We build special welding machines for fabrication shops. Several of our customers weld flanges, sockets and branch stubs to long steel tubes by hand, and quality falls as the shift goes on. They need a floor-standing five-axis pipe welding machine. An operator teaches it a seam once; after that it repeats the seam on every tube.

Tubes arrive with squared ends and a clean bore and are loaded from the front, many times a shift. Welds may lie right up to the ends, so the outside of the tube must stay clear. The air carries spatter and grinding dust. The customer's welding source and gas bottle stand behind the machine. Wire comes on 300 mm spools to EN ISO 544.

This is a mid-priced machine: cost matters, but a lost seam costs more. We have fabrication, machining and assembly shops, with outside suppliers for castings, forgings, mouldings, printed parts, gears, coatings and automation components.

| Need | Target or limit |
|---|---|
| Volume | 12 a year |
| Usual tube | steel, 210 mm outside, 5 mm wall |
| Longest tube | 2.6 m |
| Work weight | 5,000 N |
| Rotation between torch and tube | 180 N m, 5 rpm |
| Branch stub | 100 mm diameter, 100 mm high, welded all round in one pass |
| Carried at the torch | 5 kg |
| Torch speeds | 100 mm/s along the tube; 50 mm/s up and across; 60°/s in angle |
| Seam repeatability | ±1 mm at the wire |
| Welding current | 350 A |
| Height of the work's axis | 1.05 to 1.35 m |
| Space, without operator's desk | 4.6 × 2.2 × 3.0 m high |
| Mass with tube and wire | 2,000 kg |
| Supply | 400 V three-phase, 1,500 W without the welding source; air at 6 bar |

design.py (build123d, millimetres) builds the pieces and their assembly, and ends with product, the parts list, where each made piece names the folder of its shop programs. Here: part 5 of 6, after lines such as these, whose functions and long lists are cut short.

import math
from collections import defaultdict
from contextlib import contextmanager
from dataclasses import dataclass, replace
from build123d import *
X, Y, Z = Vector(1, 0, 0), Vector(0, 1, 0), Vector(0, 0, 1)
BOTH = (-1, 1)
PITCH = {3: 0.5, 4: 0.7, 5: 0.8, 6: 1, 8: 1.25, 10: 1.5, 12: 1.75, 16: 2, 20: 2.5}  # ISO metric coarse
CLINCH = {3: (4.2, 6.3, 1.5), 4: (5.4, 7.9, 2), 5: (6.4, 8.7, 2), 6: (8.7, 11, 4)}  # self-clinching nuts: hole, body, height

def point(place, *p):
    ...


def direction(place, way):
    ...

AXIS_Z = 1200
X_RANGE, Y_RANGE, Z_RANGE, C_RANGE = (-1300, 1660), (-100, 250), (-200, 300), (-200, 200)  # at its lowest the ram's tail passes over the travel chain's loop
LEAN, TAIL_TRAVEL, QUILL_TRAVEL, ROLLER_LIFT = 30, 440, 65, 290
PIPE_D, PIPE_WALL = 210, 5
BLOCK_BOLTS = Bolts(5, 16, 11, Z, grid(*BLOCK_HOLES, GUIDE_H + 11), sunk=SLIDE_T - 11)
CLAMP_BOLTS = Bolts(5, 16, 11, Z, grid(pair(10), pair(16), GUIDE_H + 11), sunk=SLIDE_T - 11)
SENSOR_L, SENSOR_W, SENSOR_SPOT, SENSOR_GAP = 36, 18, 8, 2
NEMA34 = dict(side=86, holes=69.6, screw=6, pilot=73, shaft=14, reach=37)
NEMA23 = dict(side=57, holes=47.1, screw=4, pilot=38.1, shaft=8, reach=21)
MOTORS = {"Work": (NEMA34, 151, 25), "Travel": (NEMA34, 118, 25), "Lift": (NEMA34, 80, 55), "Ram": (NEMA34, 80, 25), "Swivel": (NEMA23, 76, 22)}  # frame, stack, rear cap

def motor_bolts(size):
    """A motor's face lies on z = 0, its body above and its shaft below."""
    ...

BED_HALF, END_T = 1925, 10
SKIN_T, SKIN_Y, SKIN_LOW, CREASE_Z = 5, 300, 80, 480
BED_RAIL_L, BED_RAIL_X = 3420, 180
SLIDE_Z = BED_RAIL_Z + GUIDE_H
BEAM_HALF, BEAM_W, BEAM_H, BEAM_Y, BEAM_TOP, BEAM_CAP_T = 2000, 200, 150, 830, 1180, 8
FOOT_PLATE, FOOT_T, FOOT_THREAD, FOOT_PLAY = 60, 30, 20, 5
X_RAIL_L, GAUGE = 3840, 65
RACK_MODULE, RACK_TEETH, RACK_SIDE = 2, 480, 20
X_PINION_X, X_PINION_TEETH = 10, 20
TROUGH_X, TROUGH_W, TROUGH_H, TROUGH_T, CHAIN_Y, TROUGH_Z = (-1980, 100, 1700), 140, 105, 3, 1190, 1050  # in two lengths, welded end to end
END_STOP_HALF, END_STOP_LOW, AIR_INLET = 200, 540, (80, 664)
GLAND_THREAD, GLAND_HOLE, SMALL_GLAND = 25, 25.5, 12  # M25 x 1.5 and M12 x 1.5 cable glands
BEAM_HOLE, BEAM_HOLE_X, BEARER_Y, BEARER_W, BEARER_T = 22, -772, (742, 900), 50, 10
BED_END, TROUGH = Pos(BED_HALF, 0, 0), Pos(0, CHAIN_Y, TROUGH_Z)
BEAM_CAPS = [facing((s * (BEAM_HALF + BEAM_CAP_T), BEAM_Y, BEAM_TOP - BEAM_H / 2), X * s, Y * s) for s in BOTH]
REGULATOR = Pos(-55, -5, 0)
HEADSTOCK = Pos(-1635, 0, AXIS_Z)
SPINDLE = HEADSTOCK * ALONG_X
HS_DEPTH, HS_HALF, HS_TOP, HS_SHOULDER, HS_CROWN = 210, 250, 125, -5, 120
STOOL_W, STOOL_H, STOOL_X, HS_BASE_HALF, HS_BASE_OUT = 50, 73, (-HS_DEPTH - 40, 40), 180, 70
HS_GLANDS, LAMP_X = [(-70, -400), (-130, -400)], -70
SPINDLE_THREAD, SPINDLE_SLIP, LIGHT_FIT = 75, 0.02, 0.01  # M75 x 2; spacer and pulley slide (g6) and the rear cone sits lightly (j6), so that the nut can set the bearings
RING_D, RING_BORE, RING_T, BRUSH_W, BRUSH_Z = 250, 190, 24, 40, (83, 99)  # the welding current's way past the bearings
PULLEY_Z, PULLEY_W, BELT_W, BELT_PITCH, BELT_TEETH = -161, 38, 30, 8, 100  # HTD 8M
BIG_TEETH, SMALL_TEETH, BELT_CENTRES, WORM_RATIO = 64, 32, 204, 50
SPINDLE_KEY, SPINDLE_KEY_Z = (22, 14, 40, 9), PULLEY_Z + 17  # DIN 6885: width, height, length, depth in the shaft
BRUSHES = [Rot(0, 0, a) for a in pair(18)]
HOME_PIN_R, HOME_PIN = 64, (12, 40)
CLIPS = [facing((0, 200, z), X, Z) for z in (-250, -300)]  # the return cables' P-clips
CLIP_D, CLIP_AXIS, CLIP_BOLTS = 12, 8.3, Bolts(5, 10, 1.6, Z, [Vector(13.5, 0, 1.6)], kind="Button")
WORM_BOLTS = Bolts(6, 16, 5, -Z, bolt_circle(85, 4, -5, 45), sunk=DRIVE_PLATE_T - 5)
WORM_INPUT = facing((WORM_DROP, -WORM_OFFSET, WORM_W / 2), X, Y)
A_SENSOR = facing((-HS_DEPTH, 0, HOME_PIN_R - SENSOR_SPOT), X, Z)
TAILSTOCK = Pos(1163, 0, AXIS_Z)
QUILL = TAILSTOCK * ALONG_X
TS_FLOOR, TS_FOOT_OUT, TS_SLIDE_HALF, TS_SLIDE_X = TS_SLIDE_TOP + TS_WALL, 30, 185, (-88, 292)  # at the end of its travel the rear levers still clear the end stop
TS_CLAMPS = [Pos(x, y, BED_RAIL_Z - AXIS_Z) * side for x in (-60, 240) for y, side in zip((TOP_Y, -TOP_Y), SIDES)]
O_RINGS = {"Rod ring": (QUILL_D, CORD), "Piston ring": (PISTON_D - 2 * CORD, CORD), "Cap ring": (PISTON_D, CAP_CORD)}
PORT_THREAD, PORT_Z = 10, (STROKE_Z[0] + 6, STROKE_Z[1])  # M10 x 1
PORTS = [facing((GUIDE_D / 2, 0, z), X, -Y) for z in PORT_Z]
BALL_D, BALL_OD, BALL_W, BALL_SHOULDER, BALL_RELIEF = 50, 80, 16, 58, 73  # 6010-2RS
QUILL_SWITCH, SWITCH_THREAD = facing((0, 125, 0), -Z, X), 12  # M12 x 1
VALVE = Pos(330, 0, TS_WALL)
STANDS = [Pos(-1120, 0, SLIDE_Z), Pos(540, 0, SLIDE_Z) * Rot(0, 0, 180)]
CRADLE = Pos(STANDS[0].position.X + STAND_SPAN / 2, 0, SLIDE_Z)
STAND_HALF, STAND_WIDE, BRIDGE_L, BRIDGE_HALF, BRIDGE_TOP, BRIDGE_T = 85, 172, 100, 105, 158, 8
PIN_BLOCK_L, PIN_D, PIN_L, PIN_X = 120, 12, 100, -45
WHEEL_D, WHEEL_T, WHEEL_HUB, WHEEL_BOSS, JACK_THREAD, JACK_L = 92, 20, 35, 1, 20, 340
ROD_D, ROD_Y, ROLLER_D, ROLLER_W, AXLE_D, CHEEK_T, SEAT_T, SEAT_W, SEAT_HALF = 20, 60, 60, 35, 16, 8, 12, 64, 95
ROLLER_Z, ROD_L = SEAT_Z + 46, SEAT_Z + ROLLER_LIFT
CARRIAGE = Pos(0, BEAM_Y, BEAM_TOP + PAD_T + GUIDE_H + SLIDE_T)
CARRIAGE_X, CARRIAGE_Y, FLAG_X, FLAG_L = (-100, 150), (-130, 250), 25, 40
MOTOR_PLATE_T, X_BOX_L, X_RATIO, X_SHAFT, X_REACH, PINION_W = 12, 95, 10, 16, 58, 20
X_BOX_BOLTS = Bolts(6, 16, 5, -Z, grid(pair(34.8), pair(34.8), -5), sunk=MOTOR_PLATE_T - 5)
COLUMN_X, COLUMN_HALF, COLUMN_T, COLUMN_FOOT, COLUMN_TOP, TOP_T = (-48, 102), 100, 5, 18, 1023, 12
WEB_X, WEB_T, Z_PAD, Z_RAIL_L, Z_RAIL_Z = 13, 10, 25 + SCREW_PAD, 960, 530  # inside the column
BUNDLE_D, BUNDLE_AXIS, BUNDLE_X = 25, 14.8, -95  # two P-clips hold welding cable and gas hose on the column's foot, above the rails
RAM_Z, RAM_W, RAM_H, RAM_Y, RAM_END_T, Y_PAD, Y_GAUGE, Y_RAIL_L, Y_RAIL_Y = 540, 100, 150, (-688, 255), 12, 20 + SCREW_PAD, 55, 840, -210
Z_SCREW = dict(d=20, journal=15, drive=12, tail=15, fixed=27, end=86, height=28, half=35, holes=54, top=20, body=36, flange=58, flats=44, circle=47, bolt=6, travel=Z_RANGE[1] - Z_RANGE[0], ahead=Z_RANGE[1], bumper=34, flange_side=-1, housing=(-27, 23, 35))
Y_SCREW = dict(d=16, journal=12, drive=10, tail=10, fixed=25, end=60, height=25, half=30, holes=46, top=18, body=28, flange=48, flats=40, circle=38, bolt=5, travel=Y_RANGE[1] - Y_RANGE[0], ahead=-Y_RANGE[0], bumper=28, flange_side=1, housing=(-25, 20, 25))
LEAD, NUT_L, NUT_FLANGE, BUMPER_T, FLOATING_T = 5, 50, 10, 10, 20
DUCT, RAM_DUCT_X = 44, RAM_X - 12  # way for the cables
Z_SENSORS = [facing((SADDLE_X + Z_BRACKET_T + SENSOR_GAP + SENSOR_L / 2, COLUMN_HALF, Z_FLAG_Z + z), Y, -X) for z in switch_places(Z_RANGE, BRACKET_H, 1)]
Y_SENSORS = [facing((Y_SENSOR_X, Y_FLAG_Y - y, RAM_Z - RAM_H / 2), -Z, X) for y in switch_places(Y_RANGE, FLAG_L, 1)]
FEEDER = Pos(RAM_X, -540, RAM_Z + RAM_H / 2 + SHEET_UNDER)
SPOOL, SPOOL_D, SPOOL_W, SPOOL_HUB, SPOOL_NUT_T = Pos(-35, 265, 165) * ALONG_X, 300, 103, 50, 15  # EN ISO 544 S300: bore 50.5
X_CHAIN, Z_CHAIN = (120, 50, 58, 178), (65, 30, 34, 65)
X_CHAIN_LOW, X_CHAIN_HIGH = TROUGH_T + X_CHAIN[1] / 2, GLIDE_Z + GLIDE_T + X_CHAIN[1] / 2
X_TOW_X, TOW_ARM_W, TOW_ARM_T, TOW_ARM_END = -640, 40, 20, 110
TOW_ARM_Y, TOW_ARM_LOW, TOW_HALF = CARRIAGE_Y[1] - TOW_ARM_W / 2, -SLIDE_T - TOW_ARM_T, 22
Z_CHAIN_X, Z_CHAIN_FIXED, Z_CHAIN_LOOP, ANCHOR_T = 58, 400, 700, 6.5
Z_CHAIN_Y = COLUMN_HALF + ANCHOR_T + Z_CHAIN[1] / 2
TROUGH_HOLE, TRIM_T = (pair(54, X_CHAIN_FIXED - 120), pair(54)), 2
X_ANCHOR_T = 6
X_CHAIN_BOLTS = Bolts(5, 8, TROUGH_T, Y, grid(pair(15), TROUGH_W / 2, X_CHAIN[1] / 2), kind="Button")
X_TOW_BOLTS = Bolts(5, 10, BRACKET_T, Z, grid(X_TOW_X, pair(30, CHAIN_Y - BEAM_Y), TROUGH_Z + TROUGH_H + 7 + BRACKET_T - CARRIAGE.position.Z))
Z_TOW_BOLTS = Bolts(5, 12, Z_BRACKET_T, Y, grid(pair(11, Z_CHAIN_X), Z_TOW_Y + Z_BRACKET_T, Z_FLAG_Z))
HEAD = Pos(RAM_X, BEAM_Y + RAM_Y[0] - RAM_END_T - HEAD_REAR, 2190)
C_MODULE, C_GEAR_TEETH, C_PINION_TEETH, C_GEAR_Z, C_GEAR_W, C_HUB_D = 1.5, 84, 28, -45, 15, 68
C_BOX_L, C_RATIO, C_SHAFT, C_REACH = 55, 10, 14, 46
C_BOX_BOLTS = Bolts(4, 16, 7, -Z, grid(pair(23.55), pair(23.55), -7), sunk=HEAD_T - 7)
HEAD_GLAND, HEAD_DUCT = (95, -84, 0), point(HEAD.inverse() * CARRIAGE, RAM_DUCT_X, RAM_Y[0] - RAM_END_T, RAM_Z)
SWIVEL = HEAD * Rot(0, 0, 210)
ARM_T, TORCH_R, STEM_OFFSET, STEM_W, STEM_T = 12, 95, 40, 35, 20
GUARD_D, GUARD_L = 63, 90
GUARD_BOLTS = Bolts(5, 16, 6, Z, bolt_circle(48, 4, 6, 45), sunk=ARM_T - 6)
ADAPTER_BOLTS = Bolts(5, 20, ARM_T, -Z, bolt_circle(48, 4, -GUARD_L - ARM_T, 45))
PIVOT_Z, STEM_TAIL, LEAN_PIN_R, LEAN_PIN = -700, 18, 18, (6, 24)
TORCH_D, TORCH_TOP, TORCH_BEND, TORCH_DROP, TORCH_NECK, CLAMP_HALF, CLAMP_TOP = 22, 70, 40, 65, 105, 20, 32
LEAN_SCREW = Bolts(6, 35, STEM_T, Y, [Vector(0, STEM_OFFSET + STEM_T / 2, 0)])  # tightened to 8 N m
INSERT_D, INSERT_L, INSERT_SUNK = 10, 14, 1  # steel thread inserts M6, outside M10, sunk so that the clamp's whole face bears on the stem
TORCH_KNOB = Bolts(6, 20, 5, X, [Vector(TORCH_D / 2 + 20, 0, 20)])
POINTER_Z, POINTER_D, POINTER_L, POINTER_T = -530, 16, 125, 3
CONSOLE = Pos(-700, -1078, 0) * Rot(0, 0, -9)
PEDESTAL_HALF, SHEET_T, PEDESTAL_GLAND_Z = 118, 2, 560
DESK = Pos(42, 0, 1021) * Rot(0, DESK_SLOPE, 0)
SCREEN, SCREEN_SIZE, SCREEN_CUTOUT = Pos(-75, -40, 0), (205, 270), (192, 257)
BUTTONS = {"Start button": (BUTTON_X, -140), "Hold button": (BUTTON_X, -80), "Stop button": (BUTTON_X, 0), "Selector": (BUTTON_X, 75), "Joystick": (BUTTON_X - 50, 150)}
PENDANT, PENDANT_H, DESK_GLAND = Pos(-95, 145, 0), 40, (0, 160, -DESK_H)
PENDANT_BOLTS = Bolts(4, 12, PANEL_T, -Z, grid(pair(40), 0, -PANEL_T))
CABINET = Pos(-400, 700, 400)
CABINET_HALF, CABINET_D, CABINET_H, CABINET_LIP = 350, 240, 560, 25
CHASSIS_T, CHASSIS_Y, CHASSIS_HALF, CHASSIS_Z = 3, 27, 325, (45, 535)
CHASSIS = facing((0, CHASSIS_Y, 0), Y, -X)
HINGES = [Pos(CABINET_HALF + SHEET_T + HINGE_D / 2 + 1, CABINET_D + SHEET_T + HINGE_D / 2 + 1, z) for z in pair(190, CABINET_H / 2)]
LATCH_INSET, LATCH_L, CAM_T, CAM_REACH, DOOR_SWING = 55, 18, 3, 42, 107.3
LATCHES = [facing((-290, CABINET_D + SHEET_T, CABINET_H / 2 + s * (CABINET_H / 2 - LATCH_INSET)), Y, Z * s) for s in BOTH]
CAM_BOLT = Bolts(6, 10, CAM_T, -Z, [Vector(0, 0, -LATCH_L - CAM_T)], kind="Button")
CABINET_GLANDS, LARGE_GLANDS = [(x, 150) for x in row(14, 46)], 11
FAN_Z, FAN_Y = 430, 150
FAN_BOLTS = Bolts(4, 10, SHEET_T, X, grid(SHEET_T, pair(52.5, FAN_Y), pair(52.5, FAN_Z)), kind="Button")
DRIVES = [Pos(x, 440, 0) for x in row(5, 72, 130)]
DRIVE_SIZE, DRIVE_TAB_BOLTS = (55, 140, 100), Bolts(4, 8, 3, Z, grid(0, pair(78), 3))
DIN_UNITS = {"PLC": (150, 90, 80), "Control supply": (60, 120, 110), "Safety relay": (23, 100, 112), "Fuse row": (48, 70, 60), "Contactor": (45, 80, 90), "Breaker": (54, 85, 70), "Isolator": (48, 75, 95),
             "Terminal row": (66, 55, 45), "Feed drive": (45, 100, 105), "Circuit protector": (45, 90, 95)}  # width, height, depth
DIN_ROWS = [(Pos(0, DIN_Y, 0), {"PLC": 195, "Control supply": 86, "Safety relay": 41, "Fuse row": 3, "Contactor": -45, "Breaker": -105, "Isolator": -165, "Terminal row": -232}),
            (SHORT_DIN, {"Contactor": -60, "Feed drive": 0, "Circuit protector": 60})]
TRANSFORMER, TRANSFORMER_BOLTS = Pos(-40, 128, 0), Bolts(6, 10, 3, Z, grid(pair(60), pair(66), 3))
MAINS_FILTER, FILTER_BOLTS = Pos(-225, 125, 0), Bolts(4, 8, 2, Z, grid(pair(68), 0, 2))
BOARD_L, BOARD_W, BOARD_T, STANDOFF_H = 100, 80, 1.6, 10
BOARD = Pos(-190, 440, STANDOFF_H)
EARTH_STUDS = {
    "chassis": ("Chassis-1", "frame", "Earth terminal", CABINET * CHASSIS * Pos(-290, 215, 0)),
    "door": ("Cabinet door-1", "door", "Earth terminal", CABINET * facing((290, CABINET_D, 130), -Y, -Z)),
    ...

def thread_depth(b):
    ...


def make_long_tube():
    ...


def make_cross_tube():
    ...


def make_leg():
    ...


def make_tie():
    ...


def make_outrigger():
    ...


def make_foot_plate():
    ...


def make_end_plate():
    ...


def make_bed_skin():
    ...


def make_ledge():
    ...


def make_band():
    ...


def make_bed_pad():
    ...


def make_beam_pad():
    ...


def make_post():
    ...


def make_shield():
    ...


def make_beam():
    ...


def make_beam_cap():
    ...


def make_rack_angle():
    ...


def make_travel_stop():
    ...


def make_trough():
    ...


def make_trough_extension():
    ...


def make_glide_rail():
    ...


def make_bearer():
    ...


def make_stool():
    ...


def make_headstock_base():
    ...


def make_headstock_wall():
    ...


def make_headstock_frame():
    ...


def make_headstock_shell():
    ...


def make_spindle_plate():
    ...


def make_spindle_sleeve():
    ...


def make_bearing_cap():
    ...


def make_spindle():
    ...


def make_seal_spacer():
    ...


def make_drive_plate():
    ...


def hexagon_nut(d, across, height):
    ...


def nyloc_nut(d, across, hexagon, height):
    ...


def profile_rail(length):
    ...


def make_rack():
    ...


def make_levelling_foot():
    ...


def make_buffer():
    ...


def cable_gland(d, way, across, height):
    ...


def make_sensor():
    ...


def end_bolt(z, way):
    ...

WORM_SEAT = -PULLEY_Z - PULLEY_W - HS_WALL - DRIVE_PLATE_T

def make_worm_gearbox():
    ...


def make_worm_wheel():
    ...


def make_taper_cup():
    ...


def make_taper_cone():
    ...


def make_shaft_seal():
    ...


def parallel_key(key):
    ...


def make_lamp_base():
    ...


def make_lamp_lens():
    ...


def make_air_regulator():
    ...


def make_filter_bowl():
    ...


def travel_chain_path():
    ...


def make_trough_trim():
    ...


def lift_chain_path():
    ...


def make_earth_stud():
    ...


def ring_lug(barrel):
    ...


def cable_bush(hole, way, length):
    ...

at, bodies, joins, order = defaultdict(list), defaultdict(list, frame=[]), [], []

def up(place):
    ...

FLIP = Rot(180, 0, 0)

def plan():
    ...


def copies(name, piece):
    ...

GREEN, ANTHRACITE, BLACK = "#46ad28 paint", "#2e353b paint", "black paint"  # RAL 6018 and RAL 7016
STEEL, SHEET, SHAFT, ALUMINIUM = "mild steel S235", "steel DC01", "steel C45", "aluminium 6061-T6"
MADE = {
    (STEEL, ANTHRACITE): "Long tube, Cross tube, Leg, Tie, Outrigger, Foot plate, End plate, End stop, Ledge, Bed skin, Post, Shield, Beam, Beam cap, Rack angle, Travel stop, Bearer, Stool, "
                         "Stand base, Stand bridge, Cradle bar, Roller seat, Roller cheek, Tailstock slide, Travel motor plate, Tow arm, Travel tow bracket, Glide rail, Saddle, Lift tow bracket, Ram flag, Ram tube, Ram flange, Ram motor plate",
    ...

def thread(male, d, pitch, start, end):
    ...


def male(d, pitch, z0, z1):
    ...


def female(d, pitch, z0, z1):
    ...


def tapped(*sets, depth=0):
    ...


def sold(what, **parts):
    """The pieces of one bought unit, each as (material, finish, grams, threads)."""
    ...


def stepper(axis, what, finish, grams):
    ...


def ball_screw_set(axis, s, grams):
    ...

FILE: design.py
def catalogue():
    hard, iron, light, nylon = ("bearing steel", "bright steel"), ("steel", "bright steel"), ("aluminium", "aluminium"), ("PA6", "black plastic")
    zinc, case = ("steel", "zinc steel"), ("PC-ABS", "light grey plastic")
    hub = SPOOL.position
    pieces = {name: {"folder": name.lower().replace(" ", "_"), "material": material, "finish": finish} for (material, finish), names in MADE.items() for name in names.split(", ")}
    pieces |= {name: {"bought": f"{'ISO4762' if name.startswith('Cap') else 'ISO7380'} {name.split()[-1]}"} for name in at if " screw M" in name}
    pieces |= {f"Clinch nut M{d}": {"bought": f"CLINCH M{d}"} for d in CLINCH}
    pieces |= {name: {"bought": f"ISO2338 {name.split()[-1]}"} for name in at if name.startswith("Dowel")}
    pieces |= {name: {"bought": f"ORING {inside:g}x{cord:g}"} for name, (inside, cord) in O_RINGS.items()}
    pieces |= {"Foot nut": {"bought": f"ISO4032 M{FOOT_THREAD}"}, "Earth nut": {"bought": "ISO7040 M6"}}
    for name, (d, length) in {"Home_pin": HOME_PIN, "Lean_pin": LEAN_PIN, "Stop_pin": (PIN_D, PIN_L)}.items():
        pieces |= sold(f"half-length grooved pin ISO 8745 {d} x {length}", **{name: (*iron, round(0.0062 * d * d * length))})
    for name, length in {"Bed_rail": BED_RAIL_L, "Travel_rail": X_RAIL_L, "Lift_rail": Z_RAIL_L, "Ram_rail": Y_RAIL_L}.items():
        pieces |= sold(f"profile rail, size 20, {length} long", **{name: (*hard, round(2.21 * length))})
    for name, (what, grams) in {"PLC": ("PLC 24 V with five pulse outputs, 16 switched and two 0 to 10 V outputs, 40 inputs and RS-485", 700), "Control_supply": ("rail power supply 400 V to 24 V 10 A, short-circuit proof", 900), "Safety_relay": ("two-channel safety relay 24 V with feedback loop", 200),
                                "Contactor": ("contactor 3-pole 12 A with mirror contact, coil 24 V", 350), "Breaker": ("circuit breaker 3-pole D6", 330), "Isolator": ("isolator 3-pole 25 A with door shaft", 250),
                                "Fuse_row": ("row of six fuse terminals with 8 A slow fuses", 110), "Terminal_row": ("row of twelve rail terminals with earth", 120),
                                "Feed_drive": ("wire feed drive, 60 V AC to 24 V 5 A, with run input, 0 to 10 V speed input and motor brake", 320),
                                "Circuit_protector": ("electronic circuit protector 24 V, eight channels of 1 to 4 A", 200)}.items():
        pieces |= sold(f"{what}, with rail clamp", **{name: (*case, grams)})
    for name, (what, colour) in {"Start_button": ("push button, 22 mm", "green"), "Hold_button": ("flush push button, 22 mm", "red"), "Stop_button": ("emergency stop head, 22 mm, latching", "red"),
                                 "Selector": ("selector head, 22 mm", "black"), "Joystick": ("four-way joystick head, 22 mm", "black")}.items():
        pieces |= sold(what, **{name: ("PA6", f"{colour} plastic", 35, male(22, 1, 0, -14))})
    for entry in (
        sold("guide block, size 20, with seals and scrapers", Guide_block=(*hard, 300, tapped(BLOCK_BOLTS))),
        sold("hand clamp for a size 20 rail, 1200 N", Rail_clamp=("steel", "blackened steel", 260, tapped(CLAMP_BOLTS)), Clamp_lever=("steel", "blackened steel", 120)),
        sold(f"threaded rod M20 x {JACK_L}, plain, for welding", Jack_screw=(STEEL, "bright steel", 700, male(JACK_THREAD, PITCH[JACK_THREAD], 0, -JACK_L))),
        sold("gear rack, module 2, 20 x 20 x 3016, drilled", Rack=(SHAFT, "blackened steel", 8100)),
        sold("levelling foot M20, 100 across", Levelling_foot=(*zinc, 700, male(FOOT_THREAD, PITCH[FOOT_THREAD], 24, SKIN_LOW - FOOT_PLAY))),
        sold("rubber buffer 30 x 40 with M8 stud", Buffer=("rubber", "black rubber", 45, male(8, PITCH[8], 0, -10))),
        sold("cable gland M25 x 1.5, long thread, with a sealing insert to suit its cables", Cable_gland=(*nylon, 18, male(GLAND_THREAD, 1.5, 0, -20))),
        sold("lock nut M25 x 1.5", Gland_nut=(*nylon, 4, female(GLAND_THREAD, 1.5, 0, 6))),
        sold("cable gland M12 x 1.5, long thread", Small_cable_gland=(*nylon, 4, male(SMALL_GLAND, 1.5, 0, -20))),
        sold("lock nut M12 x 1.5", Small_gland_nut=(*nylon, 1, female(SMALL_GLAND, 1.5, 0, 5))),
        sold("weld nut M25 x 1.5", Weld_nut=(STEEL, "bright steel", 19, female(GLAND_THREAD, 1.5, 0, 6))),
        sold("hex lock nut M12x1, 15 across flats, 2.5 high", Pointer_nut=(*zinc, 2, female(12, 1, 0, 2.5))),
        sold("hex lock nut M12x1, 17 across flats, 4 high", Switch_nut=(*zinc, 4, female(SWITCH_THREAD, 1, 0, 4))),
        sold("optical distance switch M12 x 1, 24 V PNP, with a taught window, range 20 to 120", Quill_switch=("brass", "chrome", 30, male(SWITCH_THREAD, 1, 6, -35))),
        sold("hex lock nut M22x1, 26 across flats, 2.5 high", Handle_nut=(*zinc, 4, female(22, 1, 0, 2.5))),
        sold("thread insert M6, outside M10, 14 long", Thread_insert=(*zinc, 5, male(INSERT_D, PITCH[INSERT_D], INSERT_L, 0) + female(6, 1, INSERT_L, 0))),
        sold("inductive proximity switch 24 V PNP, 5 mm, sensing at its top", Top_switch=("ABS", "orange plastic", 40)),
        sold("inductive proximity switch 24 V PNP, 5 mm, sensing at its end", End_switch=("ABS", "orange plastic", 40)),
        sold("signal lamp 24 V 2 W on a stem", Lamp_base=(*nylon, 160, male(GLAND_THREAD, 1.5, 0, -18)), Lamp_lens=("PC", "#22e060 plastic", 60)),
        sold("cup of a taper roller bearing 30216", Taper_cup=(*hard, 500)),
        sold("cone and rollers of a taper roller bearing 30216", Taper_cone=(*hard, 1100)),
        sold("needle thrust bearing AXK 3552 with two washers AS 3552", Thrust_washer=(*hard, 9), Thrust_needles=(*hard, 19)),
        sold("stepped tommy bar 10 and 14 x 200", Tommy_bar=(*iron, 180)),
        sold("ball bearing 6010-2RS C3", Bearing_inner=(*hard, 130), Bearing_outer=(*hard, 130)),
        sold("shaft seal 90 x 110 x 12", Shaft_seal=("rubber NBR", "black rubber", 50)),
        sold("lock nut KMK 15, M75 x 2, with locking screw", Spindle_nut=(*iron, 400, female(SPINDLE_THREAD, 2, 0, 18))),
        sold("lock nut KMK 10, M50 x 1.5, with locking screw", Bearing_nut=(*iron, 170, female(BALL_D, 1.5, 0, 14))),
        sold("parallel key DIN 6885 22 x 14, cut to 40", Spindle_key=(*iron, 85)),
        sold("parallel key DIN 6885 14 x 9, cut to 25", Swivel_key=(*iron, 22)),
        sold("large washer 6.4 x 30 x 1.6", Shaft_washer=(*zinc, 8)),
        sold("large washer 8.4 x 24 x 2", Rod_washer=(*zinc, 6)),
        sold("circlip DIN 471 35", Wheel_circlip=("spring steel", "blackened steel", 5)),
        sold("circlip DIN 471 16", Axle_circlip=("spring steel", "blackened steel", 1)),
        sold("timing pulley HTD 8M, 64 teeth, with hub, bored 80 H7 with keyway 22", Big_pulley=(*iron, 4700)),
        sold("timing pulley HTD 8M, 32 teeth, flanged, bored 25 with keyway", Small_pulley=(*iron, 1300)),
        sold("high-torque timing belt HTD 8M, 30 wide, 800 long, aramid cords", Timing_belt=("rubber", "black rubber", 140)),
        sold("worm gearbox size 50, 50:1, self-locking, for NEMA 34, with clamp hub", Worm_gearbox=(*light, 2400, tapped(WORM_BOLTS, motor_bolts(NEMA34).at(WORM_INPUT))),
             Worm_wheel=(*iron, 1300, tapped(end_bolt(WORM_SEAT + PULLEY_W, Z))), Worm=(*iron, 450)),
        sold("planetary gearbox 10:1 for NEMA 34, with clamp hub", Travel_gearbox=(*light, 1900, tapped(X_BOX_BOLTS, motor_bolts(NEMA34).at(Pos(0, 0, X_BOX_L)))),
             Travel_output=(*iron, 650, tapped(end_bolt(-X_REACH, -Z))), Travel_input=(*iron, 180)),
        sold("planetary gearbox 10:1 for NEMA 23, with clamp hub", Swivel_gearbox=("aluminium", GREEN, 650, tapped(C_BOX_BOLTS, motor_bolts(NEMA23).at(Pos(0, 0, C_BOX_L)))),
             Swivel_output=(*iron, 220, tapped(end_bolt(-C_REACH, -Z))), Swivel_input=(*iron, 50)),
        stepper("Work", "closed-loop stepper motor NEMA 34, 12 N m, 6 A, with encoder", BLACK, 5400),
        stepper("Travel", "closed-loop stepper motor NEMA 34, 8.5 N m, 6 A, with encoder", BLACK, 4000),
        stepper("Lift", "closed-loop stepper motor NEMA 34, 4.5 N m, 6 A, with encoder and 24 V brake of 4 N m", BLACK, 3700),
        stepper("Ram", "closed-loop stepper motor NEMA 34, 4.5 N m, 6 A, with encoder", BLACK, 2600),
        stepper("Swivel", "closed-loop stepper motor NEMA 23, 1.9 N m, 4 A, with battery-free multi-turn absolute encoder", "aluminium", 1200),
        ball_screw_set("Lift", Z_SCREW, 1500),
        ball_screw_set("Ram", Y_SCREW, 700),
        sold("thin three-jaw welding chuck, 300 mm, with jaws that clamp in a bore", Chuck=(*iron, 19000), Chuck_jaw=(*iron, 800)),
        sold("welding brush holder on an insulating foot, 200 A, with sprung copper-graphite brush 40 x 16", Brush_foot=("phenolic laminate", "#5a3a22 plastic", 25), Brush_holder=("brass", "brass", 480),
             Carbon_brush=("graphite", "dark grey", 65)),
        sold("P-clip 12 mm, band 12 wide, rubber-lined steel, M5", Cable_clip=(*zinc, 7)),
        sold("rubber-lined steel P-clip for 25 mm, with long legs, M5", Bundle_clip=(*zinc, 13)),
        sold("sintered bronze bush 16 x 22 x 16", Roller_bush=("sintered bronze", "bronze", 19)),
        sold("sintered bronze bush 70 x 80 x 40", Quill_bush=("sintered bronze", "bronze", 320)),
        sold("guide tape 9.5 x 2.5, bronze-filled PTFE, cut for a 100 bore", Wear_ring=("PTFE", "#6b5636 plastic", 22)),
        sold("push-in elbow with flow valve, M10 x 1 to 6 mm tube", Port_elbow=("brass", "chrome", 25, male(PORT_THREAD, 1, 0, -7))),
        sold("5/2 solenoid valve G1/8, bistable, 24 V 2 W, with silencers and a regulator plate for one outlet", Quill_valve=(*light, 340)),
        sold("filter regulator G1/4 with gauge and pressure switch", Air_regulator=("aluminium", BLACK, 380), Filter_bowl=("PC", "#2a62b8 plastic", 70)),
        sold("gliding cable chain 120 x 50, R178, reverse bend R300, 60 links, with its steel towing bracket and strain-relief combs", Travel_chain=(*nylon, 5200, tapped(X_TOW_BOLTS.at(CARRIAGE).within(TROUGH), depth=12))),
        sold("fixed end bracket for a cable chain 120 x 50", Travel_anchor=(*zinc, 95, tapped(X_CHAIN_BOLTS, depth=X_ANCHOR_T))),
        sold("cable chain 65 x 30 with its steel towing bracket and strain-relief combs", Lift_chain=(*nylon, 470, tapped(Z_TOW_BOLTS, depth=6))),
        sold("fixed end bracket for a cable chain 65 x 30", Lift_anchor=(*nylon, 22)),
        sold("four-roll wire feeder 24 V with gas valve", Wire_feeder=("steel", BLACK, 9000, [thread(True, SPOOL_HUB, 3, (hub.X + SPOOL_W / 2 - 2, hub.Y, hub.Z), (hub.X + SPOOL_W / 2 + SPOOL_NUT_T + 2, hub.Y, hub.Z))])),
        sold("insulating shoulder bush for M5, 8 x 10", Shoulder_bush=("PPS-GF40", "#5a3a22 plastic", 1)),
        sold("spool S300 of welding wire, 1.2 mm, 15 kg", Wire_spool=("PS", "black plastic", 750), Wire_coil=("steel", "copper", 15000)),
        sold("spool hub nut", Spool_nut=(*nylon, 25, female(SPOOL_HUB, 3, 0, SPOOL_NUT_T))),
        sold("torch collision sensor, self-centring, with a dowel hole and a dowel slot in each flange", Collision_sensor=(*light, 700, tapped(GUARD_BOLTS, ADAPTER_BOLTS))),
        sold("MIG machine torch, 350 A, 40 degree neck, insulated body", Torch_body=("brass", "black plastic", 300), Torch_neck=("copper", "copper", 220)),
        sold("laser pointer 24 V, M12 x 1", Pointer=(*light, 70, male(12, 1, 0, 12))),
        sold("socket head cap screw M6 x 35, steel 8.8", Lean_screw=(*zinc, 11, male(6, 1, 0, -LEAN_SCREW.length))),
        sold("star knob 40 with stud M6 x 20", Torch_knob=("PA6", "#16b060 plastic", 25, male(6, 1, 0, -TORCH_KNOB.length))),
        sold("ribbed push-in cable bush 44 x 32", Cable_bush=(*nylon, 14)),
        sold("ribbed push-in cable bush 22 x 16", Beam_bush=(*nylon, 3)),
        sold("ribbed push-in cable entry frame 108 x 108", Trough_trim=(*nylon, 12)),
        sold("door handle for an isolator, 22 mm, takes a padlock", Isolator_handle=("PA6", "red plastic", 70, male(22, 1, 0, -12))),
        sold("earthing weld stud M6 x 16 with a 13 flange, steel 4.8, copper plated", Earth_stud=("steel", "copper", 4, male(6, 1, 1, 16))),
        sold("insulated ring lug for an M6 stud and 6 mm2", Earth_terminal=("copper", "yellow plastic", 2)),
        sold("ring lug for an M6 stud and 16 mm2", Bonding_lug=("copper", "tin", 6)),
        sold("weld-on flag hinge 10 x 60, half with pin", Hinge_pin=(STEEL, ANTHRACITE, 45)),
        sold("weld-on flag hinge 10 x 60, half with socket", Hinge_socket=(STEEL, ANTHRACITE, 35)),
        sold("quarter-turn cabinet latch, 22 mm, for a square key, with friction ring", Latch_housing=("zinc", "chrome", 30, male(22, 1, 0, 2 - LATCH_L)), Latch_spindle=("zinc", "chrome", 15, [thread(False, 6, 1, Z * (0.5 - LATCH_L - CAM_T), Z * (thread_depth(CAM_BOLT) - LATCH_L))])),
        sold("cranked cam for a quarter-turn latch, 42 long", Latch_cam=(*zinc, 25)),
        sold("swivel castor with brake, 75 wheel, plate 77 x 67, 75 kg", Castor_fork=(*zinc, 350), Castor_wheel=("PA6", "white plastic", 110)),
        sold("touch screen, 10 inch, 24 V, with panel clamp set", Touch_screen=("PC-ABS", "dark grey plastic", 950), Screen_glass=("glass", "#8a94a0 plastic", 60)),
        sold("contact block with fixing collar, two contacts", Contact_block=(*nylon, 45, female(22, 1, 0, -14))),
        sold("handwheel pendant with axis switch and emergency stop", Pendant=("ABS", "black plastic", 330, tapped(PENDANT_BOLTS)), Pendant_dial=(*light, 60), Pendant_stop=("PA6", "red plastic", 12)),
        sold("ring for an emergency stop, 60 x 22.5", Stop_ring=("ABS", "yellow plastic", 4)),
        sold("closed-loop stepper drive, 60 V AC, 8 A peak, for incremental and absolute encoders, with RS-485", Stepper_drive=("aluminium", BLACK, 600)),
        sold("transformer 400 V to 60 V, 1000 VA", Transformer=("steel", "grey paint", 11000)),
        sold("mains filter, three-phase, 10 A", Mains_filter=(*zinc, 600)),
        sold("filter fan 24 V 5 W", Fan=(*nylon, 260, tapped(FAN_BOLTS))),
        sold("outlet filter 120 x 120", Outlet_filter=(*nylon, 90, tapped(FAN_BOLTS))),
        sold("top-hat rail EN 60715 35 x 7.5, 600 long", Top_hat_rail=(*zinc, 200)),
        sold("top-hat rail EN 60715 35 x 7.5, 220 long", Short_top_hat_rail=(*zinc, 75)),
        sold("hexagon standoff M3 x 10, male and female", Standoff=("brass", "brass", 2, male(3, 0.5, -STANDOFF_H, -STANDOFF_H - 5) + female(3, 0.5, 0, -6))),
        sold("steel pipe 210 x 5", Pipe=("steel", "#55504c steel", 61000)),
    ):
        pieces |= entry
    pieces["Pipe"]["prop"] = pieces["Wheel circlip"]["flexible"] = pieces["Axle circlip"]["flexible"] = True
    return pieces


# ================================================================ how it moves
def hinge(name, on, moves, place, **more):
    return {"name": name, "type": "hinge", "on": on, "moves": moves, "at": list(place.position), "axis": list(up(place)), **more}


def slide(name, on, moves, place, way, travel, **more):
    return {"name": name, "type": "slide", "on": on, "moves": moves, "at": list(place.position), "axis": list(way), "range": list(travel), **more}


def spins(body, on, copy):
    return hinge(body, on, body, at[copy][0])


def follows(joint, drive, ratio, follower, driver, **more):
    return {"follows": joint, "drive": drive, "ratio": ratio, "between": [follower, driver], **more}


def stop(joint, value, *between):
    return {"joint": joint, "at": value, "between": list(between)}


CRADLE_RANGE = (HEADSTOCK.position.X + STOOL_X[1] + STOOL_W / 2 - STANDS[0].position.X + STAND_HALF, TAILSTOCK.position.X + TS_SLIDE_X[0] - STANDS[1].position.X - STAND_HALF)


ROLLER_REACH = round(AXIS_Z - SLIDE_Z - ROLLER_Z - math.sqrt((PIPE_D + ROLLER_D) ** 2 / 4 - ROD_Y ** 2), 2)

def mechanism():
    joints = [
        hinge("A", "frame", "spindle", SPINDLE), spins("worm wheel", "frame", "Worm wheel"), spins("work rotor", "frame", "Work rotor"),
        slide("X", "frame", "carriage", CARRIAGE, X, X_RANGE), spins("travel pinion", "carriage", "Travel pinion"), spins("travel rotor", "carriage", "Travel rotor"),
        # With a pipe in the chuck, the controller stops the torch above it; the lower buffer is reached only beside the pipe or without one.
        slide("Z", "carriage", "saddle", at["Lift nut"][0], Z, Z_RANGE), spins("lift screw", "carriage", "Lift screw"),
        slide("Y", "saddle", "ram", at["Ram nut"][0], Y, Y_RANGE), spins("ram screw", "ram", "Ram screw"),
        hinge("C", "ram", "swivel", SWIVEL, range=list(C_RANGE)), spins("swivel pinion", "ram", "Swivel pinion"), spins("swivel rotor", "ram", "Swivel rotor"),
        hinge("torch lean", "swivel", "torch", at["Lean screw"][0], range=[-LEAN, LEAN], holds_by=["Lean screw-1", "Torch stem-1"]),
        # Without a pipe the tailstock slides on up to the cradle, and the quill QUILL_SPARE further out; the tailstock has three more rail clamps, and the cradle one
        slide("tailstock", "frame", "tailstock", TAILSTOCK * TS_CLAMPS[0], X, (0, TAIL_TRAVEL), holds_by=["Rail clamp-3", "Bed rail-2"]),
        slide("quill", "tailstock", "quill", QUILL, X, (0, QUILL_TRAVEL), holds_by="load"), hinge("holder", "quill", "holder", QUILL),  # the work turns the holder
        slide("cradle", "frame", "cradle", CRADLE, X, CRADLE_RANGE, holds_by=["Rail clamp-1", "Bed rail-1"]),
        hinge("door", "frame", "door", CABINET * HINGES[0] * FLIP, range=[0, DOOR_SWING], lifts_off=True, holds_by="hand", after={"lower latch": 90, "upper latch": 90}),
        *[hinge(body, "door", body, CABINET * latch, range=[0, 90], holds_by=[f"Latch spindle-{n}", f"Latch housing-{n}"]) for n, (body, latch) in enumerate(zip(("lower latch", "upper latch"), LATCHES), 1)],
    ]
    stops = [
        stop("X", X_RANGE[0], "Carriage plate-1", "Buffer-1"), stop("X", X_RANGE[1], "Carriage plate-1", "Buffer-2"),
        stop("Z", Z_RANGE[0], "Lift nut-1", "Lift bumper-2"), stop("Z", Z_RANGE[1], "Lift nut-1", "Lift bumper-1"),
        stop("Y", Y_RANGE[0], "Ram nut-1", "Ram bumper-1"), stop("Y", Y_RANGE[1], "Ram nut-1", "Ram bumper-2"),
        *[stop("torch lean", s * LEAN, "Lean pin-1", "Torch stem-1") for s in BOTH],
        stop("tailstock", 0, "Chuck-2", "Pipe-1"), stop("tailstock", TAIL_TRAVEL, "Tailstock slide-1", "Buffer-3"),
        stop("quill", 0, "Chuck-2", "Pipe-1"), stop("quill", QUILL_TRAVEL, "Quill-1", "Guide cap-1"),
        stop("door", 0, "Cabinet door-1", "Cabinet shell-1"), stop("door", DOOR_SWING, "Cabinet door-1", "Post-3"),
        stop("cradle", CRADLE_RANGE[0], "Stand base-1", "Stool-2"), stop("cradle", CRADLE_RANGE[1], "Stand base-2", "Tailstock slide-1"),
    ]
    couples = [
        {"follows": "worm wheel", "drive": "A", "between": ["Small pulley-1", "Big pulley-1"], "belt": "Timing belt-1"},
        follows("work rotor", "worm wheel", WORM_RATIO, "Worm-1", "Worm wheel-1", unit=True),
        follows("travel pinion", "X", -math.degrees(2 / (RACK_MODULE * X_PINION_TEETH)), "Travel pinion-1", "Rack-1"),
        follows("travel rotor", "travel pinion", X_RATIO, "Travel input-1", "Travel output-1", unit=True),
        follows("lift screw", "Z", -360 / LEAD, "Lift screw-1", "Lift nut-1", unit=True),
        follows("ram screw", "Y", 360 / LEAD, "Ram screw-1", "Ram nut-1", unit=True),
        follows("swivel pinion", "C", -C_GEAR_TEETH / C_PINION_TEETH, "Swivel pinion-1", "Swivel gear-1"),
        follows("swivel rotor", "swivel pinion", C_RATIO, "Swivel input-1", "Swivel output-1", unit=True),
    ]
    for n, (stand, side) in enumerate(zip(STANDS, ("left", "right")), 1):
        lift, wheel, screw = f"{side} lift", f"{side} handwheel", [f"Jack screw-{n}", f"Handwheel-{n}"]
        # The rollers rise to this pipe; under a thinner one they go on to ROLLER_LIFT, where the rod washers meet the base
        joints += [slide(lift, "cradle", lift, stand, Z, (0, ROLLER_REACH), holds_by=screw), hinge(wheel, "cradle", wheel, stand, range=[-360 * ROLLER_REACH / PITCH[JACK_THREAD], 0])]
        joints += [hinge(f"{side} roller {k}", lift, f"{side} roller {k}", at["Roller"][2 * n + k - 3]) for k in (1, 2)]
        stops += [stop(lift, 0, f"Roller seat-{n}", f"Handwheel-{n}"), stop(lift, ROLLER_REACH, f"Roller-{2 * n}", "Pipe-1")]
        couples.append(follows(lift, wheel, -PITCH[JACK_THREAD] / 360, *screw))
    return {"joints": joints, "stops": stops, "couples": couples}


def drive(joint, axis, rated, peak, speed, brake=False):
    return {"joint": joint, "by": [f"{axis} motor-1", f"{axis} rotor-1"], "rated": rated, "peak": peak, "speed": speed, "brake": brake}


# ================================================================ cables and hoses
def cable(d, *way, finish="black rubber", radius=0):
    """A cable round these corners; a body's name holds for what follows it, and a list gives places with their directions."""
    body, marks = "frame", []
    for item in way:
        if isinstance(item, str):
            body = item
        else:
            marks += item if isinstance(item, list) else [(body, Vector(item), None)]
    through = []
    for k, (body, p, heading) in enumerate(marks):
        legs = [b[1] - a[1] for a, b in zip(marks[max(k - 1, 0):k + 1], marks[max(k, 1):k + 2])]
        before, after = legs[0].normalized(), legs[-1].normalized()
        reach = min((radius or 4 * d) * math.tan(math.radians(before.get_angle(after) / 2)), *[0.48 * leg.length for leg in legs])
        ends = [(p, heading or after)] if heading or reach < 0.5 else [(p - before * reach, before), (p + after * reach, after)]
        through += [[body, [round(v, 1) for v in place], [round(v, 3) for v in toward]] for place, toward in ends]
    return {"d": d, "finish": finish, "through": through}


def within(place, *corners):
    return [point(place, *c) for c in corners]


def in_chain(place, path, fixed, moving, count):
    """Along a cable chain; the run from its anchor to its loop pays out."""
    loop = path.edges()[0].length / path.length
    return [(moving if t else fixed, point(place, path @ t), direction(place, path % t)) for t in (0, *[loop + (1 - loop) * k / count for k in range(count + 1)])]


def from_cabinet(gland_number, start):
    """From a plug on the chassis down through a gland."""
    plug, x = point(CABINET * CHASSIS, *start), CABINET.position.X + CABINET_GLANDS[gland_number][0]
    y, floor = CABINET.position.Y + CABINET_GLANDS[0][1], CABINET.position.Z
    return [plug, Vector(plug.X, y + 50, plug.Z), Vector(plug.X, y + 50, plug.Z - 90), Vector(x, y, floor + 90), Vector(x, y, floor - 110)]


def drive_plug(number):
    return point(DRIVES[number], -13, -42, DRIVE_SIZE[2] + 12)


def device_plug(name, shift=0, rail=0):
    (middle, devices), (_, h, d) = DIN_ROWS[rail], DIN_UNITS[name]
    return point(middle, devices[name] + shift, -0.4 * h * (-1) ** rail, 0.7 * d)


def socket(axis):
    size, stack, _ = MOTORS[axis]
    return point(at[f"{axis} motor"][0], size["side"] / 2 + 8, 0, stack + 11)


def lead(place, out=0):
    """Where a proximity switch's cable leaves it."""
    return point(place, -SENSOR_L / 2 - out, 0, SENSOR_W / 2)


def to_carriage(lane, start, y, z):
    """Up through the trough, along the travel chain, and round onto the tow arm, where it is tied at that y and z of the carriage."""
    x, along, turn = sum(TROUGH_HOLE[0]) / 2, CHAIN_Y + lane, X_TOW_X - 120 - lane / 2
    chain = in_chain(TROUGH * Pos(0, lane, 0) * Plane.XZ.location, travel_chain_path(), "frame", "carriage", 22)
    return [*start, (x, start[-1].Y, start[-1].Z), (x, along, start[-1].Z), (x, along, TROUGH_Z + X_CHAIN_LOW), chain, "carriage", (turn, along, TROUGH_Z + X_CHAIN_HIGH + 20), point(CARRIAGE, turn, y, z)]


def past_column(k, start):
    """The thinner cables lie three abreast on the tow arm and behind the travel motor."""
    y, z = CARRIAGE_Y[1] - 2 - 10 * (k % 3), 10 * (k // 3)
    return [*to_carriage(10 * k - 46, start, y, z - 14), *within(CARRIAGE, (-200, y, z - 14), (-100, y, z + 28), (190 - 10 * (k % 3), y, z + 28))]


def through_clips(lane, start, z, rise):
    """Along the tow arm's front edge at that z, and through the clips on the column's foot, so far above their axis."""
    y, high = TOW_ARM_Y - 16, COLUMN_FOOT + BUNDLE_AXIS + rise
    return [*to_carriage(lane, start, y, z), *within(CARRIAGE, (-280, y, z), (BUNDLE_X, y, high), (BUNDLE_X, CARRIAGE_Y[0] - 60, high))]


def in_lift_chain(slot):
    """From the carriage through the lift chain, and up to the service loop to the ram's tail."""
    x, y = Z_CHAIN_X + slot, Z_CHAIN_Y + 2 * Z_CHAIN[3]
    chain = in_chain(CARRIAGE * Plane.YZ.offset(x).location, lift_chain_path(), "carriage", "saddle", 12)
    return [chain, "saddle", *within(CARRIAGE, (x, y, 385 + slot), (-300 + slot, y, 385 + slot), (-300 + slot, y, 800)), "ram"]


def to_ram(k, start, slot):
    way = past_column(k, start)
    corner = Vector(way[-1].X, BEAM_Y + Z_CHAIN_Y, way[-1].Z)
    return [*way, corner, Vector(Z_CHAIN_X + slot, corner.Y, corner.Z), *in_lift_chain(slot)]


def coiled(place, radius, length, turns):
    """The reserve of a spiral hose or lead on the tailstock, against the place's z."""
    marks = [(Rot(0, 0, 60 * k), -length * k / (6 * turns)) for k in range(6 * turns + 1)]
    return [("tailstock", point(place * turn, 0, radius, z), direction(place * turn, Vector(-2 * math.pi * radius * turns, 0, -length).normalized())) for turn, z in marks]


def through_ram(shift):
    x = RAM_DUCT_X + shift
    return within(CARRIAGE, (x - 60, 420, 800), (x, 420, RAM_Z), (x, RAM_Y[0] - 90, RAM_Z))


def wiring():
    chassis, head, on = CABINET * CHASSIS, (lambda *c: within(HEAD, *c)), (lambda *c: within(CARRIAGE, *c))
    headstock, desk = (lambda *c: within(HEADSTOCK, *c)), CONSOLE * DESK
    grey, blue = {"finish": "grey plastic"}, {"finish": "blue plastic"}
    switches, ram_switches = at["Top switch"], [CARRIAGE * s for s in Y_SENSORS]
    earth, lug = {"finish": "#9ac020 plastic"}, lambda stud, out=0: point(EARTH_STUDS[stud][3], 26.5 + out, 0, 4.5)

    def to_headstock(gland_number, start, k, shift=0):
        way, (x, z) = from_cabinet(gland_number, start), HS_GLANDS[k]
        inlet = point(HEADSTOCK, x + shift, HS_HALF, z)
        return [*way, (way[-1].X, 420, way[-1].Z), (inlet.X, 420, way[-1].Z), (inlet.X, 420, inlet.Z), inlet - Y * 70]

    def on_chassis(d, a, b):
        return cable(d, *within(chassis, a, (a.X, a.Y, 150), (b.X, b.Y, 150), b), **grey)

    mains, conduit, floor = from_cabinet(10, device_plug("Isolator")), from_cabinet(9, device_plug("Safety relay")), (lambda x, y, d: Vector(x, y, d / 2))
    filter_top, transformer_top = point(MAINS_FILTER, 0, 0, 55), point(TRANSFORMER, 0, 0, 110)
    supply = [device_plug("Isolator", 15), device_plug("Breaker", -15), device_plug("Breaker", 15), filter_top - X * 30, filter_top + X * 30, device_plug("Contactor", -12), device_plug("Contactor", 12), device_plug("Contactor", -12, 1),
              device_plug("Contactor", 12, 1), transformer_top - X * 30, transformer_top + X * 30, device_plug("Fuse row", -20)]
    feeder, inlet = CARRIAGE * FEEDER, point(BED_END, 2 * END_T, *AIR_INLET)
    regulator, valve, spiral = BEAM_CAPS[1] * REGULATOR, QUILL * VALVE, QUILL * Pos(205, 0, 150)
    gland_x, gland_y = HEAD_GLAND[:2]
    arc, bond, earth_rail = from_cabinet(12, point(BOARD, -35, 7 - BOARD_W / 2, BOARD_T + 2)), from_cabinet(13, device_plug("Terminal row", -24)), point(chassis, device_plug("Terminal row", -16))
    return [
        cable(12, *mains[:-1], floor(mains[-1].X, mains[-1].Y, 12), floor(mains[-1].X, 1400, 12)),
        *[on_chassis(7, a, b) for a, b in zip(supply[::2], supply[1::2])],
        *[on_chassis(5, device_plug("Fuse row", 8 * k - 12), point(drive, -13, 0, DRIVE_SIZE[2] + 12)) for k, drive in enumerate(DRIVES)],
        *[on_chassis(4, device_plug("PLC", 12 * k), point(drive, -13, 42, DRIVE_SIZE[2] + 12)) for k, drive in enumerate(DRIVES)],
        *[on_chassis(4, device_plug(a, -6), device_plug(b, -6)) for a, b in (("Breaker", "Control supply"), ("Safety relay", "Contactor"), ("Terminal row", "Control supply"))],
        on_chassis(4, device_plug("Safety relay", 6), device_plug("Contactor", 0, 1)),
        on_chassis(4, device_plug("Safety relay", -10), point(BOARD, 32, BOARD_W / 2 + 1, 6)),
        on_chassis(6, device_plug("Safety relay", 10), device_plug("PLC", -70)),
        on_chassis(4, device_plug("Isolator", -15), device_plug("Terminal row", 26)) | earth,
        on_chassis(5, device_plug("Control supply", 12), device_plug("Circuit protector", -18, 1)),
        *[on_chassis(4, device_plug("Circuit protector", 7 * k - 10, 1), plug) for k, plug in enumerate((device_plug("Safety relay", -1), device_plug("PLC", -46), device_plug("Terminal row", 12)))],
        on_chassis(5, device_plug("Fuse row", 23), device_plug("Feed drive", -15, 1)),
        on_chassis(4, device_plug("PLC", -32), device_plug("Feed drive", -5, 1)),
        on_chassis(4, point(BOARD, 0, 7 - BOARD_W / 2, BOARD_T + 2), device_plug("Feed drive", 5, 1)),
        cable(4, earth_rail, earth_rail + Y * 40, lug("chassis", 25) + Y * 80, lug("chassis", 25), lug("chassis"), **earth),
        cable(4, earth_rail + X * 4, earth_rail + Vector(4, 90, 0), lug("door", 90) - Y * 70, "door", lug("door", 60), lug("door"), **earth),
        cable(5, *bond[:-1], bond[-1] - Z * 70, lug("bed", 53.5), lug("bed"), **earth),
        cable(6, *arc[:-1], floor(arc[-1].X, arc[-1].Y, 6), floor(arc[-1].X, 1400, 6)),
        on_chassis(6, device_plug("PLC", -60), point(BOARD, 24, BOARD_W / 2 + 1, 6)),
        on_chassis(4, point(BOARD, 26, -BOARD_W / 2, 6), drive_plug(2) + X * 6),
        cable(4, *within(chassis, device_plug("Circuit protector", 18, 1), device_plug("Circuit protector", 18, 1) + Z * 75, (-280, FAN_Z - 58, 140), (25 - CABINET_HALF, FAN_Z - 58, FAN_Y - CHASSIS_Y)), **grey),
        cable(16, *conduit[:-1], floor(conduit[-1].X, conduit[-1].Y, 16), floor(-1150, 300, 16), floor(-1150, -900, 16),
              *within(CONSOLE, (-520, 0, 8), (-330, 0, PEDESTAL_GLAND_Z), (0, 0, PEDESTAL_GLAND_Z), (0, 0, 850)), *within(desk, (0, 0, -90), (0, 0, -38)), radius=70),
        *[cable(4, *within(desk, (*p, -48), (p[0], p[1], -56), (20, 0, -56), (12, 0, -40)), **grey) for p in BUTTONS.values()],
        cable(9, *within(desk * PENDANT, (78, 20, 20), (200, 70, 20)), *within(CONSOLE, (130, 250, 880), (90, 250, 200), (20, 250, 200), (-20, 200, 780)), *within(desk, Vector(DESK_GLAND) - Z * 90, Vector(DESK_GLAND) + Z * 52, (60, 115, -22), (80, 40, -22), (SCREEN.position.X + SCREEN_CUTOUT[0] / 2, 40, -22)), radius=30, **grey),
        cable(9, *to_headstock(1, drive_plug(4), 0), socket("Work") + Y * 50, socket("Work")),
        cable(5, *to_headstock(2, device_plug("PLC", 60), 1, -3), *headstock((-175, 170, -300), (-175, 170, 0), (-201, 110, 0), (-201, 0, 0)), lead(HEADSTOCK * A_SENSOR), **grey),
        cable(5, *to_headstock(2, device_plug("PLC", 66), 1, 3), *headstock((-127, 170, -300), (-127, 170, 40), (LAMP_X, 50, 96), (LAMP_X, 0, 90), (LAMP_X, 0, HS_TOP + 40)), **grey),
        *[cable(4, *from_cabinet(0, device_plug("PLC", 48 + 4 * k)), (BEAM_HOLE_X + shift, BEAM_Y, 290), (BEAM_HOLE_X + shift, BEAM_Y, BEAM_TOP + 17),
                (BEAM_HOLE_X + 8 * shift, BEAM_Y + 22, BEAM_TOP + 9), lead(s, 18) + Y * 22, lead(s, 18), lead(s), radius=12, **grey) for k, (s, shift) in enumerate(zip(switches, (-4.5, -0.3, 4.5)))],
        cable(9, *past_column(2, from_cabinet(3, drive_plug(3))), Vector(170, socket("Travel").Y, socket("Travel").Z), socket("Travel")),
        cable(9, *past_column(5, from_cabinet(4, drive_plug(2))), *on((170, 112, 38), (112, 108, 130), (112, 108, COLUMN_TOP - 60), (118, 60, COLUMN_TOP + 60)), socket("Lift") + X * 70, socket("Lift"), radius=45),
        cable(9, *to_ram(0, from_cabinet(5, drive_plug(1)), -9), *on((-300, 470, 800), (-150, 470, 800)), socket("Ram") + Z * 110, socket("Ram")),
        cable(9, *to_ram(1, from_cabinet(6, drive_plug(0)), 0), *through_ram(8), *head((100, 140, -300), (100, 140, -100), (gland_x, gland_y, -100), (gland_x, gland_y, 142)), socket("Swivel")),
        cable(9, *to_ram(3, from_cabinet(7, device_plug("PLC", -20)), 9), *through_ram(-8), *head((-90, 150, -300), (-90, 160, -154), (0, 165, -154)), lead(switches[-1]), radius=27, **grey),
        cable(9, *to_ram(4, from_cabinet(8, device_plug("Feed drive", 15, 1)), 18), *within(feeder, (-150, 490, 200), (-150, 40, 200), (-110, 40, 200))),
        cable(8, *past_column(6, [lug("bed to carriage"), lug("bed to carriage", 60)])[:-1], *on((120, 248, 48), (120, 170, 70), (120, 120, 100), (-20, 118, 100)), lug("carriage to bed", 35), lug("carriage to bed"), **earth),
        cable(8, "carriage", lug("carriage to ram"), lug("carriage to ram", 15), *on((-20, Z_CHAIN_Y, 315)), *in_lift_chain(-18), *on((-318, 400, 800), (-300, 400, RAM_Z + 30)), lug("ram to carriage", 70), lug("ram to carriage"), **earth),
        # the switches that travel are spliced to the grey multicore cable
        *[cable(4, "carriage", *on((150, Z_CHAIN_Y, 42), (112, COLUMN_HALF + 3, 20), (9 + 5 * k, COLUMN_HALF + 3, 20), lead(s, 15 + 5 * k) - Y * 6, lead(s)), **grey) for k, s in enumerate(Z_SENSORS)],
        *[cable(4, "ram", *on((RAM_DUCT_X, 300, RAM_Z - 10), (RAM_DUCT_X, 330, RAM_Z - 90)), lead(s, 25) + Y * 30, lead(s, 18), lead(s), **grey) for s in ram_switches],
        cable(4, "ram", lead(switches[-1], 4), *head((0, 150, -154), (88, 140, -154), (88, 140, -110), (gland_x - 6, gland_y, -110), (gland_x - 6, gland_y, 50), (12.5, 0, 50), (12.5, 0, -100)), "swivel",
              *within(SWIVEL, (-12.5, -2, -190), (-12.5, -2, -230), (TORCH_R - 60, STEM_OFFSET, -215), (TORCH_R - GUARD_D / 2, STEM_OFFSET, -215)), **grey),
        cable(4, "swivel", *within(SWIVEL, (TORCH_R - GUARD_D / 2, STEM_OFFSET, -205), (10, STEM_OFFSET, -205), (-20, 0, -400), (0, 0, POINTER_Z + 50), (0, 0, POINTER_Z + 12)), **grey),
        # welding current and gas, from the power source behind the machine to the feeder, and back from the brushes
        cable(17, *through_clips(42, [floor(-980, 1440, 17), floor(-980, 1340, 17), Vector(-980, 1340, 290)], -10, -4), (-120, 600, 1060), (-200, 450, 1060), "ram",
              *within(feeder, (-135, 110, -190), (-135, 170, 12), (-70, 170, 12), (-70, 110, 12)), radius=55),
        cable(8, *through_clips(27, [floor(-940, 1440, 8), floor(-940, 1300, 8), Vector(-940, 1300, 290)], 3, 8.5), (-105, 580, 1085), (-160, 460, 1085), "ram",
              (-208, 430, 1660), (-208, 230, 1660), (-208, 130, 1240), (-268, 260, 1240), *within(feeder, (-150, 160, -200), (-150, 70, 40), (-110, 70, 40)), radius=55),
        cable(22, "ram", *within(feeder, (-170, -70, 70), (-290, -70, 70)), *head((-390, 90, -170), (-380, 60, 90), (-2, 0, 90), (-2, 0, -100)), "swivel", *within(SWIVEL, (0, 0, -270), (TORCH_R, 0, -470), (TORCH_R, 0, PIVOT_Z + TORCH_TOP)), radius=110),
        *[cable(12, *within(SPINDLE * b, (RING_D / 2 + 26, 0, 60), (200, 0, 60)), *within(HEADSTOCK * c, (0, 75, CLIP_AXIS), (0, -75, CLIP_AXIS)), point(HEADSTOCK, s, 420, -420), floor(HEADSTOCK.position.X + s, 480, 12), floor(HEADSTOCK.position.X + s, 1400, 12), radius=40)
          for b, c, s in zip(BRUSHES[::-1], CLIPS, (150, 170))],
        # air, from the shop's line to the regulator, the valve and both ends of the quill guide; the passages inside regulator and valve are not drawn
        cable(12, floor(1670, 1400, 12), floor(1670, 955, 12), (1670, 955, 1100), (2033, 955, 1100), *within(regulator, (130, 13, 25), (24, 13, 25)), radius=40, **blue),
        cable(12, *within(regulator, (-24, 13, 25), (-90, 13, 25)), (1950, 560, 760), (2030, 300, inlet.Z), inlet + X * 110, inlet + X * 28),
        # Hose and lead each keep 1100 mm in a spiral inside the tailstock, which pays out through the slot as far as the cradle's left stop.
        cable(8, inlet + X * 28, inlet - X * 50, "tailstock", *within(spiral, (260, 40, 420), (0, 40, 80)), coiled(spiral, 45, 100, 4), *within(valve, (-175, 45, 22), (-60, 90, 16), (0, 90, 16), (0, 30, 16)), radius=30, finish="light grey plastic"),
        *[cable(6, "tailstock", *within(valve, (x, -30, 16), (x, -110, 16)), point(QUILL * port, 110, 0, 17), point(QUILL * port, 22, 0, 17), **blue) for x, port in zip((-10, 10), PORTS)],
        cable(6, *from_cabinet(11, device_plug("PLC", 70)), (-25, BEAM_Y, 290), (-25, BEAM_Y, 980), (-25, 945, 1000), (-25, 945, 1080), (2020, 945, 1080), *within(regulator, (130, 30, 12), (24, 30, 12)), **grey),
        cable(6, *within(regulator, (-24, 30, 12), (-90, 30, 12)), (1950, 560, 772), (2030, 300, inlet.Z + 12), inlet + Vector(110, 0, 12), inlet + Vector(40, 0, 4), inlet + Vector(-50, 0, 4), "tailstock", *within(spiral, (252, 40, 420), (0, 30, 80)),
              coiled(spiral, 30, 100, 6), *within(valve, (-160, 30, 25), (-100, 0, 15), (-50, 0, 15)), **grey),
        cable(4, "tailstock", *within(valve, (-50, 6, 22), (-80, 6, 22), (-80, 125, 22)), *within(QUILL * QUILL_SWITCH, (60, 0, -90), (0, 0, -90), (0, 0, -50)), **grey),
    ]


if __name__ == "__main__":
    plan()
    assembly = Compound(children=[
        *copies("Long tube", make_long_tube()),  # Long tube
        *copies("Cross tube", make_cross_tube()),  # Cross tube
        *copies("Leg", make_leg()),  # Leg
        *copies("Tie", make_tie()),  # Tie
        *copies("Bed pad", make_bed_pad()),  # Bed pad
        *copies("Stool", make_stool()),  # Stool
        *copies("Ledge", make_ledge()),  # Ledge
        *copies("Bed skin", make_bed_skin()),  # Bed skin
        *copies("Band", make_band()),  # Band
        *copies("End plate", make_end_plate()),  # End plate
        *copies("Outrigger", make_outrigger()),  # Outrigger
        *copies("Post", make_post()),  # Post
        *copies("Foot plate", make_foot_plate()),  # Foot plate
        *copies("Bearer", make_bearer()),  # Bearer
        *copies("Beam", make_beam()),  # Beam
        *copies("Shield", make_shield()),  # Shield
        *copies("Beam pad", make_beam_pad()),  # Beam pad
        *copies("Rack angle", make_rack_angle()),  # Rack angle
        *copies("Travel stop", make_travel_stop()),  # Travel stop
        *copies("Beam cap", make_beam_cap()),  # Beam cap
        *copies("Earth stud", make_earth_stud()),  # Earth stud
        *copies("Earth terminal", ring_lug(6.7)),  # Earth terminal
        *copies("Bonding lug", ring_lug(9)),  # Bonding lug
        *copies("Earth nut", nyloc_nut(6, 10, 5.2, 7)),  # Earth nut
        *copies("Levelling foot", make_levelling_foot()),  # Levelling foot
        *copies("Foot nut", hexagon_nut(FOOT_THREAD, 30, 18)),  # Foot nut
        *copies("Bed rail", profile_rail(BED_RAIL_L)),  # Bed rail
        *copies("Trough", make_trough()),  # Trough
        *copies("Trough extension", make_trough_extension()),  # Trough extension
        *copies("Glide rail", make_glide_rail()),  # Glide rail
        *copies("Trough trim", make_trough_trim()),  # Trough trim
        *copies("Travel rail", profile_rail(X_RAIL_L)),  # Travel rail
        *copies("Rack", make_rack()),  # Rack
        *copies("Top switch", make_sensor()),  # Top switch
        *copies("Beam bush", cable_bush(BEAM_HOLE, 16, 8)),  # Beam bush
        *copies("Buffer", make_buffer()),  # Buffer
        *copies("Air regulator", make_air_regulator()),  # Air regulator
        *copies("Filter bowl", make_filter_bowl()),  # Filter bowl
        *copies("Headstock base", make_headstock_base()),  # Headstock base
        *copies("Headstock wall", make_headstock_wall()),  # Headstock wall
        *copies("Headstock frame", make_headstock_frame()),  # Headstock frame
        *copies("Headstock shell", make_headstock_shell()),  # Headstock shell
        *copies("Cable gland", cable_gland(GLAND_THREAD, 17, 29, 28)),  # Cable gland
        *copies("Gland nut", hexagon_nut(GLAND_THREAD, 32, 6)),  # Gland nut
        *copies("Lamp base", make_lamp_base()),  # Lamp base
        *copies("Lamp lens", make_lamp_lens()),  # Lamp lens
        *copies("Spindle plate", make_spindle_plate()),  # Spindle plate
        *copies("Spindle sleeve", make_spindle_sleeve()),  # Spindle sleeve
        *copies("Taper cup", make_taper_cup()),  # Taper cup
        *copies("Taper cone", make_taper_cone()),  # Taper cone
        *copies("Bearing cap", make_bearing_cap()),  # Bearing cap
        *copies("Shaft seal", make_shaft_seal()),  # Shaft seal
        *copies("Spindle", make_spindle()),  # Spindle
        *copies("Seal spacer", make_seal_spacer()),  # Seal spacer
        *copies("Spindle key", parallel_key(SPINDLE_KEY)),  # Spindle key
        *copies("Drive plate", make_drive_plate()),  # Drive plate
        *copies("Worm gearbox", make_worm_gearbox()),  # Worm gearbox
        *copies("Worm wheel", make_worm_wheel()),  # Worm wheel
